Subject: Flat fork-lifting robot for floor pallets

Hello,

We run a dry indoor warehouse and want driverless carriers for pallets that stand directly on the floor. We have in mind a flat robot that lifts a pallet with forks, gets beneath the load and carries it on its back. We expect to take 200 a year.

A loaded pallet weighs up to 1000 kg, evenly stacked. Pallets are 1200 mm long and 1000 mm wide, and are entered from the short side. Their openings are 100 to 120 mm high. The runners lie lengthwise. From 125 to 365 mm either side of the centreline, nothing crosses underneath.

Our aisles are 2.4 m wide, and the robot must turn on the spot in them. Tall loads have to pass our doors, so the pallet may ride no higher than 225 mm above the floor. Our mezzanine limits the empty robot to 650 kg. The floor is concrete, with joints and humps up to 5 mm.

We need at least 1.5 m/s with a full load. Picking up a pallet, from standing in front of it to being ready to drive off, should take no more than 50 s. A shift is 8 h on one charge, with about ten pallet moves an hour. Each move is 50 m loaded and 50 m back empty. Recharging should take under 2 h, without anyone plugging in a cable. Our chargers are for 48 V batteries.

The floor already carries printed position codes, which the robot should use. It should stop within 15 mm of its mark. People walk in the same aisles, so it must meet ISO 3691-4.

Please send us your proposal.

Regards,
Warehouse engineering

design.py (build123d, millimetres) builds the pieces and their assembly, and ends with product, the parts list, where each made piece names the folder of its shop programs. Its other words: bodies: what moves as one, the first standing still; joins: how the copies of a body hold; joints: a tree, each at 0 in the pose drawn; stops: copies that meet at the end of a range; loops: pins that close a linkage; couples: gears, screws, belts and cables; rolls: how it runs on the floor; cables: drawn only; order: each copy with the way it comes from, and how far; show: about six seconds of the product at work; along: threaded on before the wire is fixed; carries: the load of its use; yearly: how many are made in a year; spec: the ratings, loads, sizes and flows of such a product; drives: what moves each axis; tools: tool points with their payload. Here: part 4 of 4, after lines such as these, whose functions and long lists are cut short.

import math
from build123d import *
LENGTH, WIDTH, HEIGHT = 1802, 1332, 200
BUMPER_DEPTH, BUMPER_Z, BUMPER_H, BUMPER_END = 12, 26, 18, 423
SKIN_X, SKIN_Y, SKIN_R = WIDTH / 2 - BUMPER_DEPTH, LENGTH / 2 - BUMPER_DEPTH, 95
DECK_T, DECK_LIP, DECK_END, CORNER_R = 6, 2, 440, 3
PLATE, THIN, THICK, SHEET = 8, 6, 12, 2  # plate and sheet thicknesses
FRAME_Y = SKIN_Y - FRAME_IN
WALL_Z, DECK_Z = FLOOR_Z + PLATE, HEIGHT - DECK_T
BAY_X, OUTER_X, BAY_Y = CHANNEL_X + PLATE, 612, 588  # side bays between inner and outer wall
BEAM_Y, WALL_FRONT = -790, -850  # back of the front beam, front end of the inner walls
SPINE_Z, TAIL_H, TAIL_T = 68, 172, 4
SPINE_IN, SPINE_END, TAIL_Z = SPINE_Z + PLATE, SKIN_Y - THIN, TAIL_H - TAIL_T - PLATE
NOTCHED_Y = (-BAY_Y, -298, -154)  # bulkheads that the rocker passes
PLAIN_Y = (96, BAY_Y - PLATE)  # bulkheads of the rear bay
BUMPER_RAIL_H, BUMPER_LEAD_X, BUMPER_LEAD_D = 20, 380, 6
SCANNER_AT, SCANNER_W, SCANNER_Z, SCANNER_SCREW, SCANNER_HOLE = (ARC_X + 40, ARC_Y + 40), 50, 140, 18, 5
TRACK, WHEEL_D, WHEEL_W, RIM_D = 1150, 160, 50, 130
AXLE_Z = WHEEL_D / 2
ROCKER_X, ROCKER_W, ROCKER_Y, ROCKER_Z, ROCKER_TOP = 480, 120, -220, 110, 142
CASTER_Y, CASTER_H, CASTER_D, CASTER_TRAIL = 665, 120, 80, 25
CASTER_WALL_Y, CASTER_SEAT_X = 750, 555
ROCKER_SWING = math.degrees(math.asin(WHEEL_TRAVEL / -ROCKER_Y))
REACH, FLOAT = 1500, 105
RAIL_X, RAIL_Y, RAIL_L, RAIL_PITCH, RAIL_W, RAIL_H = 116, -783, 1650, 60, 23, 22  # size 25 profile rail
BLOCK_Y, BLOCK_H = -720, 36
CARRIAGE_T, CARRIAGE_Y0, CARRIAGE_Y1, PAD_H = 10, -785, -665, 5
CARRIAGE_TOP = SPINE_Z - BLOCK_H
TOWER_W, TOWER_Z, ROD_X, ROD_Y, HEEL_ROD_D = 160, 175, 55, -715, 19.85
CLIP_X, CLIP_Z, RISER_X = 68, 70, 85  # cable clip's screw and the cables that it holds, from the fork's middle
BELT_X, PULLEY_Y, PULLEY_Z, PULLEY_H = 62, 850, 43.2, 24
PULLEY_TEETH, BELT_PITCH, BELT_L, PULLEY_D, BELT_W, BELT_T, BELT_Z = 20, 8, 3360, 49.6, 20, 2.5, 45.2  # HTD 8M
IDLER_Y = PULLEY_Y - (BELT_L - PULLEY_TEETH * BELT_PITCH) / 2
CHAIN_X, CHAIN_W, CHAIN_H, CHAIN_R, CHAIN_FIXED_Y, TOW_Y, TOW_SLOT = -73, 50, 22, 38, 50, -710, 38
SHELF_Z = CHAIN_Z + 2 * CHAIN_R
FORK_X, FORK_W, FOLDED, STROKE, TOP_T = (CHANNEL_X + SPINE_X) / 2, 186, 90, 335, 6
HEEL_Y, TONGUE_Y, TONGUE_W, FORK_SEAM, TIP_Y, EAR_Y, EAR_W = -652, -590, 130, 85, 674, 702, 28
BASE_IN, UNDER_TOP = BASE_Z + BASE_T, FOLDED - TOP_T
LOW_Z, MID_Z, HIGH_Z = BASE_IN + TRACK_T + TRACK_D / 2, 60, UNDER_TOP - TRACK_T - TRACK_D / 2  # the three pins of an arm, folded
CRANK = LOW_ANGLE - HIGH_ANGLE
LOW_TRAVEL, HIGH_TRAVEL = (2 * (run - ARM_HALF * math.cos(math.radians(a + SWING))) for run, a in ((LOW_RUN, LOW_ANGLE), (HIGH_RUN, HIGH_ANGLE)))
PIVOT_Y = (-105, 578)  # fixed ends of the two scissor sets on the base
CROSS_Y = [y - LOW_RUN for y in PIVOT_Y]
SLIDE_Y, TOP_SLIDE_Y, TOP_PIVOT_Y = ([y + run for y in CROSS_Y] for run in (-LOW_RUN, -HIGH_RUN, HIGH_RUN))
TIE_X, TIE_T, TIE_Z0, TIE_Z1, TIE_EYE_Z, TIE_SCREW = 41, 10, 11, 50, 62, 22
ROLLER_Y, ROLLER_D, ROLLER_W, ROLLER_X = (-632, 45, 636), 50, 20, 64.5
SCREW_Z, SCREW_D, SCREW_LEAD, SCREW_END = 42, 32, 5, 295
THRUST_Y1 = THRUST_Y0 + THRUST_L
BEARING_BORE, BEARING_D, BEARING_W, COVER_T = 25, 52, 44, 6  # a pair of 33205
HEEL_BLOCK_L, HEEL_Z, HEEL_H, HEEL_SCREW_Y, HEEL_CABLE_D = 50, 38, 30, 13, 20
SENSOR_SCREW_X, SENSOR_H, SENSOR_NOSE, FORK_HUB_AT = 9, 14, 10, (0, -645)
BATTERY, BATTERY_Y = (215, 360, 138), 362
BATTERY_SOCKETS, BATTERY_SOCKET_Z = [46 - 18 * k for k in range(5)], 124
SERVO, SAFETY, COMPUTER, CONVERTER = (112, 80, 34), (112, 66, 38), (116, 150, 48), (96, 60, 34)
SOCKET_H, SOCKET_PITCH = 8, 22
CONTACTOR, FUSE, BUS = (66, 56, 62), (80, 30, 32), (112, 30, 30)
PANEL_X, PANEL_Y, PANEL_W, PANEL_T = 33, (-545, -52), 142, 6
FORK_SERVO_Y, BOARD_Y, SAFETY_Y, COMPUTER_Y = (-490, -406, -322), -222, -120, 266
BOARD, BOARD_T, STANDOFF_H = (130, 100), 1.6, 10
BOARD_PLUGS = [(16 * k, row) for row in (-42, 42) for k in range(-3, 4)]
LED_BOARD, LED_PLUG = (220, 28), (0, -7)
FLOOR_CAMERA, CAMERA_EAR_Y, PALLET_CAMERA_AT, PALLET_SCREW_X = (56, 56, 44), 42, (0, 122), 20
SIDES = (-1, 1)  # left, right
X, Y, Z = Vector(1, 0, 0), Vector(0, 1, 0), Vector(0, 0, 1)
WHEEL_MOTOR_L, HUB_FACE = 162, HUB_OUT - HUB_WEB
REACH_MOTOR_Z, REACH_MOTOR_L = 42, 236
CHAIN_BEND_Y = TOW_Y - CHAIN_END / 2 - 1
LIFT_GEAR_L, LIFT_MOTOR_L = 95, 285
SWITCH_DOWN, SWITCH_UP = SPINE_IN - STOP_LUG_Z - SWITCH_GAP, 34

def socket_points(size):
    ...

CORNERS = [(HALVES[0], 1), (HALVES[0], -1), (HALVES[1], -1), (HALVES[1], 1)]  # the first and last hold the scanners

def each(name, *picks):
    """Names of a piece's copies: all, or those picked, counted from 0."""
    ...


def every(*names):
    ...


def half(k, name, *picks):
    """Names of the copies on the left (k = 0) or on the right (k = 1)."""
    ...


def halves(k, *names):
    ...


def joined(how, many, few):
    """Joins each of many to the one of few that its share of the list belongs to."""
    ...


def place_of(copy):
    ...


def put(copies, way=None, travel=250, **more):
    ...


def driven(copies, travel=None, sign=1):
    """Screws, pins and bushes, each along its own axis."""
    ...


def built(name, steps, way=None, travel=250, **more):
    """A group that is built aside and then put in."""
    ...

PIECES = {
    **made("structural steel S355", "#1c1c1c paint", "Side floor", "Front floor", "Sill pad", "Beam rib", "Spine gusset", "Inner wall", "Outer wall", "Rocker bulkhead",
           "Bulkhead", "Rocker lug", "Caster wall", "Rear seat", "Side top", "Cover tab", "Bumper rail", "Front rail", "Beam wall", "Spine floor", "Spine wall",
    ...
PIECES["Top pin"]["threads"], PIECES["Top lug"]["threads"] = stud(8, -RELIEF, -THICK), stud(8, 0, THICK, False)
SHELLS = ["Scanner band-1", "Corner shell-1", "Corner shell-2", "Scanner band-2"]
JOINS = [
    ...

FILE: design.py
    *joined("weld", "Side bar", "Heel plate"), *joined("weld", "Side bar", "Tip plate"), *joined("weld", "Inner arm", "Inner tie"), *joined("weld", "Outer arm", "Outer tie"),
]
BODIES = {"chassis": ["Side floor-1"],
          "carriage": every("Carriage plate", "Tower back", "Tower cap", "Belt post", "Belt clamp", "Clamp screw", "Stop lug", "Tow post", "Chain end", "Rail block", "Block screw", "Heel rod", "Rod screw",
                            "Post screw", "Cable clip", "Clip screw") + each("Chain screw", 0, 1),
          "drive pulley": every("Reach shaft", "Drive pulley", "Pulley washer", "Pulley screw"), "idler": each("Idler pulley")}
JOINTS, LOOPS, COUPLES, STOPS, MOTORS, WHEELS = [], [], [], [], [], []
NAMES = ("left", "right")


def hinge(name, on, at, axis=X, **more):
    JOINTS.append({"name": name, "type": "hinge", "on": on, "moves": name, "at": list(at), "axis": list(axis), **more})


def slide(name, on, moves, at, axis, limits, **more):
    JOINTS.append({"name": name, "type": "slide", "on": on, "moves": moves, "at": list(at), "axis": list(axis), "range": limits, **more})


RAISED = {f"{side} lift": STROKE for side in NAMES}
LEGS_DOWN = {f"{side} float": -FLOAT for side in NAMES}
# The controller lets the forks out only with their legs down and their tops off the hangers, at any height
slide("reach", "chassis", "carriage", (RAIL_X, BLOCK_Y, SPINE_Z - RAIL_H), Y, [0, REACH], after={**RAISED, **LEGS_DOWN})
hinge("drive pulley", "chassis", (BELT_X, PULLEY_Y, BELT_Z), Z)
hinge("idler", "chassis", (BELT_X, IDLER_Y, BELT_Z), Z)
COUPLES += [{"follows": "drive pulley", "drive": "reach", "ratio": -360 / (PULLEY_TEETH * BELT_PITCH), "between": ["Drive pulley-1", "Belt clamp-1"], "belt": "Belt-1"},
            {"follows": "idler", "drive": "drive pulley", "between": ["Idler pulley-1", "Drive pulley-1"], "belt": "Belt-1"}]
STOPS += [{"joint": "reach", "at": 0, "between": ["Tower back-1", "Reach buffer-1"]}, {"joint": "reach", "at": REACH, "between": ["Stop lug-1", "Reach buffer-3"]}]
# 1.27 N m x 20 x 0.93 on a pitch radius of 25.5; the drive's current limit keeps the peak within what the belt bears
MOTORS += [{"joint": "reach", "by": ["Reach drive-1", "Reach shaft-1"], "rated": 930, "peak": 1400, "speed": 400, "brake": True}]

for k, (side, s) in enumerate(zip(NAMES, SIDES)):
    rocker, wheel, base, slider, top, x = f"{side} rocker", f"{side} wheel", f"{side} fork base", f"{side} slider", f"{side} fork top", s * FORK_X
    BODIES[rocker] = halves(k, "Rocker beam", "Rocker cheek", "Rocker tube", "Rocker seat", "Rocker bush", "Wheel drive", "Drive screw") + half(k, "Caster plate", 0) + half(k, "Caster screw", 0, 1, 2, 3)
    BODIES[wheel] = halves(k, "Wheel flange", "Wheel hub", "Tyre", "Wheel screw")
    # The floor sets the rocker, through the wheel at one end and the caster at the other; two rubber buffers end its swing
    hinge(rocker, "chassis", (s * ROCKER_X, ROCKER_Y, ROCKER_Z), range=[-ROCKER_SWING, ROCKER_SWING], holds_by="load")
    hinge(wheel, rocker, (s * TRACK / 2, 0, AXLE_Z))
    MOTORS.append({"joint": wheel, "by": halves(k, "Wheel drive", "Wheel flange"), "rated": 42, "peak": 126, "speed": 1290, "brake": True})
    WHEELS.append([wheel, *half(k, "Tyre")])
    for i, (end, on) in enumerate((("front", rocker), ("rear", "chassis"))):
        swivel, wheels = f"{side} {end} swivel", f"{side} {end} caster"
        BODIES[swivel], BODIES[wheels] = half(k, "Caster fork", i), half(k, "Caster wheels", i)
        hinge(swivel, on, (s * ROCKER_X, SIDES[i] * CASTER_Y, CASTER_H - 10), Z)
        hinge(wheels, swivel, place_of(BODIES[wheels][0]).position)
        WHEELS.append([wheels, *BODIES[wheels]])

    BODIES[base] = (halves(k, "Base floor", "Base wall left", "Base wall right", "Nose plate", "Pivot lug", "Base track", "Heel block", "Heel bush", "Heel grommet", "Heel screw", "Pivot pin",
                           "Thrust block", "Thrust screw", "Thrust dowel", "Bearing cup", "Bearing cover", "Cover screw", "Lift drive", "Gearbox screw", "Lift switch", "Tip sensor", "Sensor hub", "Sensor screw")
                    + half(k, "E-clip")[:10] + half(k, "Spacer")[:4])
    BODIES[slider] = (halves(k, "Tie bar left", "Tie bar right", "Tie screw", "Tie block", "Nut block", "Ball nut", "Nut screw", "Slider pin", "Set screw")
                      + half(k, "Spacer")[4:] + half(k, "Guide peg")[:4] + half(k, "Track roller")[:4] + half(k, "Roller bush")[:4])
    BODIES[top] = halves(k, "Heel plate", "Tip plate", "Side bar", "Top lug", "Top track", "Top pin", "Hanger peg") + ([] if k else each("Edge pad"))
    BODIES[f"{side} screw"] = halves(k, "Ball screw", "Bearing cone", "Lock nut", "Lift shaft")
    # The float has no drive and no lock: the base stands on the floor, or hangs by its braked scissors from the top, whose four pegs lie on the hangers
    slide(f"{side} float", "carriage", base, (x + ROD_X, ROD_Y, FLOAT + HEEL_Z), Z, [CARRIAGE_TOP - HEEL_Z - FLOAT, TOWER_Z - HEEL_H - HEEL_Z - FLOAT],
          after={f"{side} lift": STROKE}, holds_by=half(k, "Hanger peg", 1 - k) + half(k, "Hanger", 0))
    # The top has no guide of its own: the scissors lead it along this line
    slide(f"{side} lift", base, top, (x, FORK_SEAM, FLOAT + FOLDED), [round(v, 6) for v in Z.rotate(Axis.X, -CRANK / 2)], [0, STROKE])
    slide(slider, base, slider, (x, SLIDE_Y[1], FLOAT + SCREW_Z), Y, [0, LOW_TRAVEL])
    hinge(f"{side} screw", base, (x, THRUST_Y1 - BEARING_W / 2, FLOAT + SCREW_Z), Y)
    COUPLES.append({"follows": f"{side} screw", "drive": slider, "ratio": -360 / SCREW_LEAD, "between": halves(k, "Ball screw", "Ball nut"), "unit": True})
    # The motor turns the screw: 2.39 N m x 15 x 0.94 push the nut with 38 kN, and the drive's current limit allows half as much again.
    # The forces are those on the folded top, where they are least, and the speed is the mean over the stroke
    MOTORS.append({"joint": f"{side} lift", "by": halves(k, "Lift drive", "Lift shaft"), "rated": 5500, "peak": 8200, "speed": 28, "brake": True})
    JOINS += (joined("weld", half(k, "Pivot lug"), half(k, "Base floor")) + joined("weld", half(k, "Top lug"), halves(k, "Heel plate", "Tip plate"))
              + joined("glue", half(k, "Top track"), halves(k, "Heel plate", "Tip plate")) + joined("press", half(k, "Arm bush"), 3 * half(k, "Inner arm") + half(k, "Outer arm")))
    for j, end in enumerate(("heel", "tip")):
        inner, outer, pair = f"{side} {end} inner arms", f"{side} {end} outer arms", (2 * j, 2 * j + 1)
        BODIES[inner] = half(k, "Inner arm", *pair) + half(k, "Inner tie", j) + half(k, "Arm bush", *[n + i for n in (0, 4, 8) for i in pair])
        BODIES[outer] = (half(k, "Outer arm", *pair) + half(k, "Outer tie", j) + half(k, "Arm bush", *[12 + i for i in pair]) + half(k, "Link pin", *[n + i for n in (0, 4) for i in pair])
                         + half(k, "E-clip", *[n + i for n in (10, 14) for i in pair]) + [c for name in ("Guide peg", "Track roller", "Roller bush") for c in half(k, name, *[4 + i for i in pair])])
        hinge(outer, base, (x, PIVOT_Y[j], FLOAT + LOW_Z))
        hinge(inner, slider, (x, SLIDE_Y[j], FLOAT + LOW_Z))
        LOOPS += [{"between": [inner, outer], "at": [x, CROSS_Y[j], FLOAT + MID_Z], "axis": list(X)},
                  {"between": [inner, top], "at": [x, TOP_PIVOT_Y[j], FLOAT + HIGH_Z], "axis": list(X)},
                  {"between": [top, outer], "at": [x, TOP_SLIDE_Y[j], FLOAT + HIGH_Z], "axis": list(X), "type": "slot", "along": list(Y)}]
    for i, copy in enumerate(half(k, "Floor roller")):
        BODIES[f"{side} floor roller {i + 1}"] = [copy]
        hinge(f"{side} floor roller {i + 1}", base, (place_of(copy) * Pos(0, 0, ROLLER_W / 2)).position)


# ---------------------------------------------------------------- order of assembly
def frame_steps():
    return [*put("Side floor"), *put("Front floor", Z), *put("Inner wall", Z), *put("Beam wall", Z), *put(every("Beam rib", "Sill pad"), Z),
            *put(every("Rocker bulkhead", "Bulkhead", "Caster wall"), Z),
            *put("Rear seat", Z), *put("Rocker lug", Z), *put("Outer wall", Z), *put("Spine floor", Z), *put("Spine wall", Z), *put(every("Step plate", "Chain shelf"), Z),
            *put("Tail frame", Z), *put("End plate", Y), *put(every("Reach stop", "Spine gusset"), -Z), *put("Side top", Z),
            *built("centre top", [*put("Centre top"), *put("Eye nut", -Z)], Z),
            *put(each("Cover tab", 0, 2), -Y), *put(each("Cover tab", 1, 3), Y), *put("Bumper rail", -Z), *put("Front rail", -Z),
            *put("Hanger", -Z), *driven("Hanger screw"), *driven("Rocker buffer", 200), *driven("Reach buffer", 10), *put(every("Front grommet", "Rear grommet"), Y, 30)]


def rocker_steps(k):
    out, unit = SIDES[k] * X, ("Caster plate", "Caster fork", "Caster wheels")
    steps = [*put(half(k, "Rocker beam")), *put(halves(k, "Rocker tube", "Rocker seat"), -out), *put(half(k, "Rocker cheek"), -out), *driven(half(k, "Rocker bush"), 30),
             *put(halves(k, "Wheel drive", "Wheel flange"), -out), *driven(half(k, "Drive screw")),
             *built(f"{NAMES[k]} wheel", [*put(half(k, "Wheel hub")), *put(half(k, "Tyre"), out, 60)], out, 60), *driven(half(k, "Wheel screw")),
             *put([c for name in unit for c in half(k, name, 0)], -Z), *driven(half(k, "Caster screw")[:4])]
    return [*put([c for name in unit for c in half(k, name, 1)], -Z), *driven(half(k, "Caster screw")[4:]),
            *built(f"{NAMES[k]} rocker", steps, -Z), *put(half(k, "Rocker pin"), out), *put(half(k, "Keeper"), path=[[0, 0, -8], list(250 * out)]), *driven(half(k, "Keeper screw"))]


def scissor_steps(k, j):
    name, pair = f"{NAMES[k]} scissor {j + 1}", (2 * j, 2 * j + 1)

    def some(piece, *firsts):
        return half(k, piece, *[n + i for n in firsts for i in pair])

    def arms(kind, bushes):
        a, b = some(f"{kind} arm", 0)
        return [*put([a]), *put(half(k, f"{kind} tie", j), X), *put([b], X), *driven(some("Arm bush", *bushes), 15)]

    rollers = [step for i in pair for step in built(f"{name} roller {i}", [*put(half(k, "Track roller", 4 + i)), *driven(half(k, "Roller bush", 4 + i), 15)], Z)]
    steps = [*arms("Outer", (12,)), *built(f"{name} inner", arms("Inner", (0, 4, 8)), -Z), *rollers, *driven(some("Link pin", 0, 4), 32), *put(some("E-clip", 10, 14), Z)]
    lower = [step for i in pair for step in built(f"{name} low roller {i}", [*put(half(k, "Track roller", i)), *driven(half(k, "Roller bush", i), 15)], -Z)]
    return [*built(name, steps, Z), *put(some("Spacer", 4), -Z), *lower, *driven(some("Slider pin", 0), 65), *driven(some("Set screw", 0), 10)]


def fork_steps(k):
    def one(*names):
        return halves(k, *names)

    def lowered(back):
        """Down from above, then forward along the screw."""
        return {"path": [[0, -back, 0], [0, 0, 250]]}

    thrust = [*put(one("Thrust block")), *put(one("Bearing cone", "Bearing cup"), Y), *put(one("Bearing cover"), Y), *driven(one("Cover screw"))]
    works = [*put(one("Ball screw", "Ball nut")), *put(one("Nut block"), Y), *driven(one("Nut screw")), *put(one("Tie bar left"), -X), *put(one("Tie bar right"), X),
             *put(half(k, "Tie block", 1), -Z), *driven(half(k, "Tie screw", 2, 3)), *built(f"{NAMES[k]} thrust", thrust, **lowered(75)), *put(one("Lock nut"), **lowered(30)),
             *put(one("Lift drive", "Lift shaft"), **lowered(40)), *driven(one("Gearbox screw")), *put(half(k, "Tie block", 0), -Z), *driven(half(k, "Tie screw", 0, 1)),
             *scissor_steps(k, 0), *scissor_steps(k, 1)]
    top = [*put(one("Side bar")), *put(one("Heel plate", "Tip plate"), Z), *put(one("Top lug", "Top track"), -Z), *([] if k else put("Edge pad", Z))]
    return [*put(one("Base floor")), *put(one("Pivot lug"), Z), *put(one("Base wall left", "Base wall right"), Z), *put(one("Nose plate"), Z),
            *put(one("Base track", "Lift switch", "Tip sensor", "Sensor hub"), Z), *driven(one("Sensor screw")), *put(one("Floor roller") + one("Spacer")[:4], Z),
            *built(f"{NAMES[k]} works", works, Z), *driven(one("Thrust dowel"), 30), *driven(one("Thrust screw")), *driven(one("Pivot pin"), 45), *put(one("E-clip")[:10], Z),
            *built(f"{NAMES[k]} heel", [*put(one("Heel block")), *put(one("Heel bush"), Z), *put(one("Heel grommet"), -Y)], Z), *driven(one("Heel screw")), *put(one("Heel rod"), Z),
            *built(f"{NAMES[k]} top", top, Z), *driven(one("Top pin"), 55), *driven(one("Guide peg", "Hanger peg"), 22)]


def reach_steps():
    carriage = [*put("Carriage plate"), *put(every("Tower back", "Stop lug", "Tow post"), Z), *put("Tower cap", Z), *put("Cable clip", Y), *driven("Clip screw"),
                *[step for k in (0, 1) for step in built(f"{NAMES[k]} fork", fork_steps(k), Y)], *driven("Rod screw")]
    return [*[step for k in (0, 1) for step in put(halves(k, "Rail", "Rail block"), -Z)], *driven(each("Rail screw")), *put(every("Reach drive", "Reach shaft"), Z), *driven("Reach screw"),
            *put("Drive pulley", -Z), *put("Pulley washer", -Z), *driven("Pulley screw"),
            *put("Tensioner", path=[[0, 10, 0], [0, 0, 250]]), *put("Idler pulley", -Z), *driven("Idler axle", 60), *put("Idler clip", Y, 30),
            *put("Belt", in_place="wound"),  # a closed belt, laid over both pulleys with the idler slack
            *driven("Jack screw"), *put("Tensioner washer", Z), *driven("Tensioner screw"), *put("Reach switch", Z),
            *put("Belt clamp", -Z), *put("Belt post", -Z), *driven("Clamp screw"),
            *built("carriage", carriage, path=[[0, 70, 0], [0, 0, -250]]), *driven("Block screw"), *driven("Post screw"),
            *put(every("Drag chain", "Chain end"), in_place="threaded"), *driven("Chain screw", 130)]


def electric_steps():
    tray = [*put("Drive tray"), *put(each("Servo drive", 0, 1) + every("Bus block", "Main fuse", "Contactor", "Converter"), Z), *driven(each("Unit screw")[:12])]
    plate = [*put("Control plate"), *put(each("Servo drive", 2, 3, 4) + every("Safety controller", "Board post"), Z), *driven(each("Unit screw")[12:20]), *put("Control board", Z), *driven("Board screw")]
    port = [*put("Charge port"), *put("Charge contact", -Y), *put("Contact lug", Z), *driven("Contact screw"), *put("Depth camera", Z), *driven("Depth camera screw")]
    return [*built("battery", [*put("Battery tray"), *put("Battery", Z), *driven("Battery screw")], -Z), *built("drives", tray, -Z), *driven("Tray screw"),
            *put("Floor camera", path=[[0, 0, 10], [0, -110, 0], [0, 0, 250]]), *put(["Load sensor-1"], path=[[0, -80, 0], [0, 0, 250]]), *put(["Load sensor-2"], path=[[0, -80, 0], [0, 0, 250]]),
            *driven("Load sensor screw"), *put("Computer", Z), *driven(each("Unit screw")[20:]), *built("controls", plate, Z), *driven("Plate screw"),
            *put("Pallet camera", Z), *driven("Pallet camera screw"), *built("port", port, -Y), *driven("Port screw")]


def cover_steps():
    steps = []
    for c, (turn, end) in enumerate(CORNERS):
        s, k = SIDES[c // 2], c // 2
        out, ahead = s * X, s * end * Y
        cover = put([SHELLS[c]])
        if end > 0:
            steps += [*put(halves(k, "Scanner block"), out), *put(halves(k, "Scanner"), out), *driven(half(k, "Scanner screw"))]
            cover += [*put(half(k, "Slot plate", 1), -Z), *put(half(k, "Slot wall"), -Z), *put(half(k, "Slot plate", 0), -Z), *put(half(k, "Scanner lip"), -Z)]
        cover += [*put(each("Cover boss", c), -ahead), *put(each("Stop cup", c), -out), *put(each("Cover ear", 2 * c, 2 * c + 1), Z), *put(each("Stop button", c), out), *put(each("Stop contact", c), -out)]
        steps += built(f"corner {c + 1}", cover, (out + ahead).normalized())
    steps += [*driven("Ear screw"), *driven("Boss screw", 60)]
    for k, s in enumerate(SIDES):
        light = [*put(half(k, "Light housing")), *put(half(k, "Light lens"), s * X), *put(half(k, "Light board"), -s * X), *driven(half(k, "Light screw"), 12)]
        panel = [*put(half(k, "Side panel")), *driven(each("Clinch nut")[4 * k:4 * k + 4], 10), *put(half(k, "Side window") + each("Notch liner", k), -s * X),
                 *put(half(k, "Antenna"), -s * X), *built(f"{NAMES[k]} light", light, -s * X)]
        steps += built(f"{NAMES[k]} panel", panel, s * X)
    front = [*put("Front panel"), *driven(each("Clinch nut")[8:], 10), *put(every("Service socket", "Key plate", "Camera window", "Display bezel", "Sound grille") + ["Notch liner-3"], Y),
             *put(every("Display", "Speaker"), Y), *put("Push button", -Y), *put("Button nut", Y)]
    return [*steps, *built("console", front, -Y), *driven("Panel screw"), *driven("Sill screw"), *driven("Pad screw"), *put("Front bumper", -Z), *put("Rear bumper", -Z),
            *put(every("Side deck", "Centre deck", "Tail cover", "Name plate"), Z), *driven("Deck screw"), *driven("Tail screw")]


# ---------------------------------------------------------------- cables
# 48 V, LiFePO4 battery, 45 Ah, 125 A fuse inside: battery -> 100 A main fuse -> contactor -> bus block, 16 mm2 singles; minus goes straight to the bus block.
#   Bus block -> wheel drives 2 and 1 (52 A together) and -> fork drives 3, 4 and 5 (50 A), flat twin 10 mm2.
#   Charge contacts -> battery's charge terminals, 30 A, 10 mm2; its BMS keeps them dead until the charger answers.
# 24 V, converter on the 10 A branch fuse, 10 A: -> control board, whose fused plugs feed computer, safety controller, light bars and sensors.
# Each motor has one hybrid cable for its phases, brake and encoder; its drive switches the brake:
#   drive 1 right wheel, 2 left wheel, 3 left lift, 4 right lift (both through the drag chain), 5 reach.
#   The cables in the drag chain are TPE chain cables, which flex at five diameters.
# Safety controller: four stop buttons, three bumper edges and two scanners in; contactor coil, and CAN with safe torque off through all drives, out.
# The power key wakes the BMS by a track from plug to plug on the control board.
# Control board: three keys, BMS, load sensors, reach switches and each fork's hub (two lift switches, tip sensor) in; light bars out.
# Computer: floor, pallet and depth cameras, display, speaker, service socket and two antennas. There is no fan.
# Cable ties hold the looms in their grommets and at both ends of the drag chain, and adhesive clips the leads flat on the carriage and the fork floors; neither is drawn
BEND = 3.5  # diameters
POWER, PLUS, MINUS, SIGNAL, SAFE = "#e06a10 rubber", "#c01818 rubber", "black rubber", "#707478 rubber", "#e0c020 rubber"
LANE_X, LANE_Y, LANE_Z, LANE_PITCH = BAY_X + 11, BEAM_Y - THICK - 7, 147, (10, 9, 11)
CABLES = []


def to(**place):
    """One straight stretch: the new x, y or z, "on" where it passes to another body, and "bend" where a guide sets the radius at its end."""
    return place


def cable(d, finish, start, *stretches, on="chassis"):
    """A cable from start along straight stretches, with a bend at each corner."""
    corners, bends = [(on, Vector(start))], []
    for step in stretches:
        body, last = corners[-1]
        point = Vector(step.get("x", last.X), step.get("y", last.Y), step.get("z", last.Z))
        if (point - last).length > 0.01:
            corners.append((step.get("on", body), point))
            bends.append(step.get("bend", BEND * d))
    ways = [(b - a).normalized() for (_, a), (_, b) in zip(corners, corners[1:])]
    through = [(*corners[0], ways[0])]
    for (body, corner), bend, a, b in zip(corners[1:], bends, ways, ways[1:]):
        cut = bend * math.tan(math.radians(a.get_angle(b)) / 2)
        through += [(body, corner - a * cut, a), (body, corner + b * cut, b)] if cut > 0.5 else [(body, corner, b)]
    through.append((*corners[-1], ways[-1]))
    through = [p for p, q in zip(through, through[1:]) if (p[1] - q[1]).length > 1] + through[-1:]
    CABLES.append({"d": d, "finish": finish, "through": [[body, [round(v, 2) for v in at], [round(v, 4) for v in way]] for body, at, way in through]})


def point_on(copy, *at):
    return (place_of(copy) * Pos(*at)).position


def socket(copy, k):
    size = {"Servo drive": SERVO, "Safety controller": SAFETY, "Computer": COMPUTER, "Converter": CONVERTER, "Contactor": CONTACTOR, "Main fuse": FUSE, "Bus block": BUS}[copy[:-2]]
    return point_on(copy, *socket_points(size)[k], size[2] + SOCKET_H)


def servo(n, k):
    """Sockets: 48 V in, 48 V out, motor, bus in, bus out."""
    return socket(f"Servo drive-{n}", k)


def safety(k):
    return socket("Safety controller-1", k)


def computer(k):
    return socket("Computer-1", k)


def board(k):
    return point_on("Control board-1", *BOARD_PLUGS[k], BOARD_T)


def lane(side, column, row):
    """A place in the loom: x in the side bay, y in the front beam, z in both."""
    return side * (LANE_X + column * LANE_PITCH[0]), LANE_Y - column * LANE_PITCH[1], LANE_Z + row * LANE_PITCH[2]


def down_to(end):
    return [to(x=end.X, y=end.Y), to(z=end.Z)]


def jumper(d, finish, a, b, z=0):
    cable(d, finish, a, to(z=z or max(a.Z, b.Z) + BEND * d), *down_to(b))


def spine(x, end, z=None):
    """From the front beam along the spine, and down into a socket."""
    return [to(x=x), to(y=end.Y - 160), to(x=end.X, y=end.Y - 50, **({"z": z} if z else {})), *down_to(end)]


def loom(side, column, row, end):
    """From a side bay round the front beam into the spine."""
    return [to(y=lane(side, column, row)[1]), *spine(-40 + 8 * column if side < 0 else 116 - 10 * column, end)]


def into_bay(column, row):
    """From a socket on the drive tray up into the right-hand loom."""
    x, _, z = lane(1, column, row)
    return [to(z=z), to(x=x, y=PLAIN_Y[0] + 64)]


def battery_cable(d, finish, k, column, row, *onward):
    x, y, z = lane(-1, column, row)
    start = point_on("Battery-1", BATTERY_SOCKETS[k], -BATTERY[1] / 2 - SOCKET_H, BATTERY_SOCKET_Z)
    cable(d, finish, start, to(y=-10), to(x=x, y=NOTCHED_Y[2] + 30, z=z), to(y=y), *onward)


# 48 V
for k, (finish, end) in enumerate(((PLUS, socket("Main fuse-1", 0)), (MINUS, socket("Bus block-1", 0)))):
    battery_cable(8, finish, k, 3, k, to(x=lane(1, 3, k)[0]), to(y=end.Y - 120), *down_to(end))
for k, finish in enumerate((PLUS, MINUS)):
    lug = point_on(f"Contact lug-{k + 1}", 0, 18, -4)
    battery_cable(6, finish, 2 + k, 2, k, *down_to(lug))
jumper(8, PLUS, socket("Main fuse-1", 2), socket("Contactor-1", 0))
jumper(8, PLUS, socket("Contactor-1", 1), socket("Bus block-1", 4))
jumper(4, PLUS, socket("Main fuse-1", 1), socket("Converter-1", 0))
jumper(4, MINUS, socket("Bus block-1", 3), socket("Converter-1", 1), 112)
jumper(8, POWER, socket("Bus block-1", 1), servo(2, 0))
cable(8, POWER, socket("Bus block-1", 2), *into_bay(2, 2), *loom(1, 2, 2, servo(3, 0)))
for a, b in ((2, 1), (3, 4), (4, 5)):
    jumper(8, POWER, servo(a, 1), servo(b, 0))

# motors
WHEEL_SOCKETS = [point_on(f"Wheel drive-{k + 1}", 0, 48, 41 - WHEEL_MOTOR_L) for k in (0, 1)]
cable(8, POWER, servo(1, 2), to(z=160), to(y=PLAIN_Y[0] - 20), to(x=WHEEL_SOCKETS[1].X, y=0, on="right rocker"), to(z=WHEEL_SOCKETS[1].Z))
cable(8, POWER, servo(2, 2), *into_bay(3, 2), to(y=lane(1, 3, 2)[1]), to(x=lane(-1, 3, 2)[0]), to(y=NOTCHED_Y[2] + 30),
      to(x=WHEEL_SOCKETS[0].X, y=0, z=160, on="left rocker"), to(z=WHEEL_SOCKETS[0].Z))
cable(8, POWER, servo(5, 2), to(z=153), to(x=BELT_X, y=BOARD_Y), to(y=DECK_END - 60), to(y=DECK_END + 60, z=SPINE_IN + REACH_MOTOR_Z), to(y=PULLEY_Y - REACH_MOTOR_L - SOCKET_H))


def to_fork(k, across, y, aside):
    """Through the drag chain, down the tow slot, over the carriage and round a loop on the tower into the heel block."""
    s, x, low, high = SIDES[k], SIDES[k] * FORK_X, CARRIAGE_TOP + 4.5, SHELF_Z + CHAIN_H / 2
    past_post = CHAIN_X + 55 + across
    return [to(y=CHAIN_FIXED_Y + 110 - across), to(x=CHAIN_X + across, z=high), to(y=CHAIN_FIXED_Y),
            to(y=CHAIN_BEND_Y - CHAIN_R, bend=CHAIN_R), to(z=high - 2 * CHAIN_R, bend=CHAIN_R),
            to(y=TOW_Y, on="carriage"), to(y=TOW_Y + 42), to(z=low), to(x=past_post, y=TOW_Y + 20), to(y=y),
            to(x=x + s * RISER_X), to(z=FLOAT), to(x=x + s * 45), to(x=x + aside, z=FLOAT + HEEL_Z + HEEL_H / 2, on=f"{NAMES[k]} fork base"), to(y=ROD_Y)]


for k, s in enumerate(SIDES):
    x, base = s * FORK_X, f"{NAMES[k]} fork base"
    motor, hub = point_on(f"Lift drive-{k + 1}", 0, -12, -LIFT_MOTOR_L - 8), point_on(f"Sensor hub-{k + 1}", 0, 0, SENSOR_H)
    cable(7, POWER, servo(3 + k, 2), to(z=153 + 11 * k), to(x=50 + 20 * k, y=BOARD_Y - 60), *to_fork(k, s * 13, CARRIAGE_Y0 + PLATE + 5, -s * 2.5), to(y=HEEL_Y), to(x=x, y=motor.Y - 100, z=motor.Z), to(y=motor.Y))
    cable(4, SIGNAL, board(12 + k), to(z=150), *to_fork(k, s * 6, CARRIAGE_Y0 + PLATE + 11.5, s * 4.5), *down_to(hub))
    floor = FLOAT + BASE_IN + 1.6
    cable(3, SIGNAL, point_on(f"Lift switch-{2 * k + 1}", 0, -8, 9), to(y=hub.Y + 8), on=base)
    for side, sensor in ((1, f"Lift switch-{2 * k + 2}"), (-1, f"Tip sensor-{k + 1}")):  # along the floor, between tie bar and lugs
        start = point_on(sensor, 0, -8, 4)
        cable(3, SIGNAL, start, to(y=start.Y + side * 14), to(x=x + side * (TIE_X + TIE_T + 2.2), z=floor), to(y=hub.Y + 5), to(x=x + side * 14, z=floor + 1.4), on=base)

# 24 V, drive bus and stop circuit
cable(6, MINUS, socket("Converter-1", 2), *into_bay(2, 1), *loom(1, 2, 1, board(6)))
jumper(5, SIGNAL, board(7), safety(0))
jumper(5, SIGNAL, board(8), computer(0), 151)
jumper(5, SIGNAL, safety(2), servo(5, 3))
for a, b in ((5, 4), (4, 3), (1, 2)):
    jumper(5, SIGNAL, servo(a, 4), servo(b, 3))
cable(5, SIGNAL, servo(1, 3), *into_bay(2, 0), *loom(1, 2, 0, servo(3, 4)))
cable(4, SAFE, socket("Contactor-1", 2), *into_bay(1, 2), *loom(1, 1, 2, safety(3)))
battery_cable(4, SIGNAL, 4, 2, 2, *spine(-24, board(1)))
for c, (s, end, column, row, k) in enumerate(((-1, -1, 0, 2, 4), (-1, 1, 0, 1, 8), (1, -1, 0, -1, 7), (1, 1, 0, 1, 11))):
    (x, y, z), start = lane(s, column, row), point_on(f"Stop contact-{c + 1}", 0, 0, -40)
    way = [to(x=x, y=CASTER_Y - 30, z=z)] if end > 0 else [to(x=s * (LANE_X + 60), y=y, z=z)]
    onward = loom(s, column, row, safety(k)) if end > 0 else spine(-40 if s < 0 else 116, safety(k), 150)
    cable(4, SAFE, start, to(x=start.X - s * 20), *way, *onward)
for k, s in enumerate(SIDES):
    (x, y, z), start = lane(s, 1, 1), point_on(f"Scanner-{k + 1}", 0, -SCANNER_W / 2, -18)
    way = [to(x=x, z=z), *loom(s, 1, 1, safety(10))] if s > 0 else [to(x=s * (LANE_X + 60), y=y, z=z), *spine(-32, safety(5))]
    cable(5, SAFE, start, to(x=start.X - s * 20, y=start.Y - s * 20), *way)
for s, end, row, k in ((-1, 1, 0, 9), (1, 1, 2, 6), (1, -1, -2, 1)):
    x, y, z = lane(s, 0, row)
    way = [to(y=CASTER_WALL_Y + 32), to(x=x, z=z), *loom(s, 0, row, safety(k))] if end > 0 else [to(y=y), to(z=z + 2), *spine(108, safety(k), 150)]
    cable(3, SAFE, (s * BUMPER_LEAD_X, end * SKIN_Y, BUMPER_Z + 10), to(y=end * (FRAME_Y - 10)), to(y=end * (FRAME_Y - 35), z=WALL_Z + 8), *way)

# lights, antennas, console and sensors
for k, s in enumerate(SIDES):
    x, y, z = lane(s, *((1, 2), (0, 0))[k])
    for pin, finish in zip(SIDES, (PLUS, MINUS)):
        cable(2, finish, point_on(f"Light board-{k + 1}", LED_PLUG[0] - pin, LED_PLUG[1], 0), to(x=s * (OUTER_X + 12 + pin)), to(y=pin - 110, z=100), to(x=s * (OUTER_X - 30)), to(z=165),
              to(x=s * (ROCKER_X - 30)), to(x=x + pin, z=z), *loom(s, *((1, 2), (0, 0))[k], board(2 + 3 * k) + X * pin))
    x, y, z = lane(s, 1, 0)
    past_lugs = [to(x=-OUTER_X - 20), to(y=-400), to(x=10 - OUTER_X), to(x=-ROCKER_X - 80, z=165), to(x=80 - ROCKER_X - 20)] if s < 0 else []
    cable(3, MINUS, point_on(f"Antenna-{k + 1}", 0, 0, -3), *past_lugs, to(x=x, z=z), *loom(s, 1, 0, computer(1 + 3 * k)))
for k in range(4):
    _, y, z = lane(-1, 1 + k % 2, -1 - k // 2 * 0.6)
    start = point_on(f"Push button-{k + 1}", 0, 0, -26)
    cable(3, SIGNAL, start, to(y=y), to(x=start.X + 40, z=z), *spine(-38 + 4 * k, board(0) + X * 2.5 * (k - 1.5)))
for d, start, column, x, k in ((4, point_on("Service socket-1", 0, 0, -20), 3, 0, 5), (3, point_on("Speaker-1", 0, 0, -14), 3, 66, 9)):
    cable(d, SIGNAL, start, to(y=lane(1, column, -1)[1]), to(x=start.X * 0.7, z=lane(1, column, -1)[2]), *spine(x, computer(k), 150))
cable(4, SIGNAL, point_on("Display-1", 0, 5, -16), to(y=LANE_Y - 14, z=127), to(x=115, z=136), *spine(90, computer(3), 150))
cable(4, SIGNAL, point_on("Depth camera-1", 38, 0, -25), to(y=BEAM_Y), *spine(44, computer(2), 150)[1:])
cable(4, SIGNAL, point_on("Floor camera-1", 0, 0, FLOOR_CAMERA[2]), to(z=148), *down_to(computer(6)))
cable(4, SIGNAL, point_on("Pallet camera-1", 0, 0, -30), to(y=DECK_END + 60), to(x=computer(7).X, y=DECK_END - 80, z=150), *down_to(computer(7)))
cable(4, SIGNAL, point_on("Load sensor-1", 0, -23, -13), to(y=-60), *down_to(board(9)))
cable(4, SIGNAL, point_on("Load sensor-2", 0, -23, -13), to(y=COMPUTER_Y + 80), to(x=100, y=COMPUTER_Y - 60), to(y=-60), *down_to(board(11)))
cable(4, SIGNAL, point_on("Reach switch-1", 0, 0, SWITCH_UP), to(z=130), to(x=22, y=PANEL_Y[0] - 60), *spine(22, board(3))[1:])
cable(4, SIGNAL, point_on("Reach switch-2", 0, 0, SWITCH_UP), to(z=150), to(y=-40), *down_to(board(10)))


def lifts(height):
    return {f"{side} lift": height for side in NAMES}


CLEAR_OF_HANGERS, HOOKED = 80, FLOAT / math.cos(math.radians(CRANK / 2))
product = {
    "name": "Latent fork-lifting pallet robot, 1000 kg",
    "yearly": 200,
    "pieces": PIECES,
    "bodies": BODIES,
    "joins": JOINS,
    "joints": JOINTS,
    "stops": STOPS,
    "loops": LOOPS,
    "couples": COUPLES,
    "drives": MOTORS,
    "rolls": {"along": list(Y), "wheels": WHEELS},
    "cables": CABLES,
    "tools": [{"on": f"Tip plate-{k + 1}", "at": [s * FORK_X, FORK_SEAM, FLOAT + FOLDED], "payload_kg": 500} for k, s in enumerate(SIDES)],
    "carries": [{"on": every("Side deck", "Centre deck"), "newtons": 9810}],  # in travel; while it is picked up, the forks carry it
    "order": frame_steps() + rocker_steps(0) + rocker_steps(1) + reach_steps() + electric_steps() + cover_steps(),
    "show": [
        {"move": {**lifts(HOOKED), **LEGS_DOWN}, "seconds": 0.5},  # legs down, tops still on the hangers
        {"move": lifts(HOOKED + 10), "seconds": 0.2},  # tops off the hangers
        {"move": {"reach": CLEAR_OF_HANGERS}, "seconds": 0.3},
        {"move": lifts(0), "seconds": 0.5},  # fold to pallet height
        {"move": {"reach": REACH}, "seconds": 1.0},  # into the pallet
        {"move": lifts(STROKE), "seconds": 1.0},
        {"move": {"reach": 0, "roll": REACH}, "seconds": 1.2},  # the body drives under the load
        {"move": lifts(HOOKED), "seconds": 0.5},  # load on the deck, tops on the hangers
        {"move": {**lifts(0), "left float": 0, "right float": 0}, "seconds": 0.5},  # legs up
        {"move": {"roll": 0}, "seconds": 0.8},
    ],
    "spec": {"size": [WIDTH, LENGTH, HEIGHT], "grams": 579000, "volts": 48, "run_hours": 8},
}
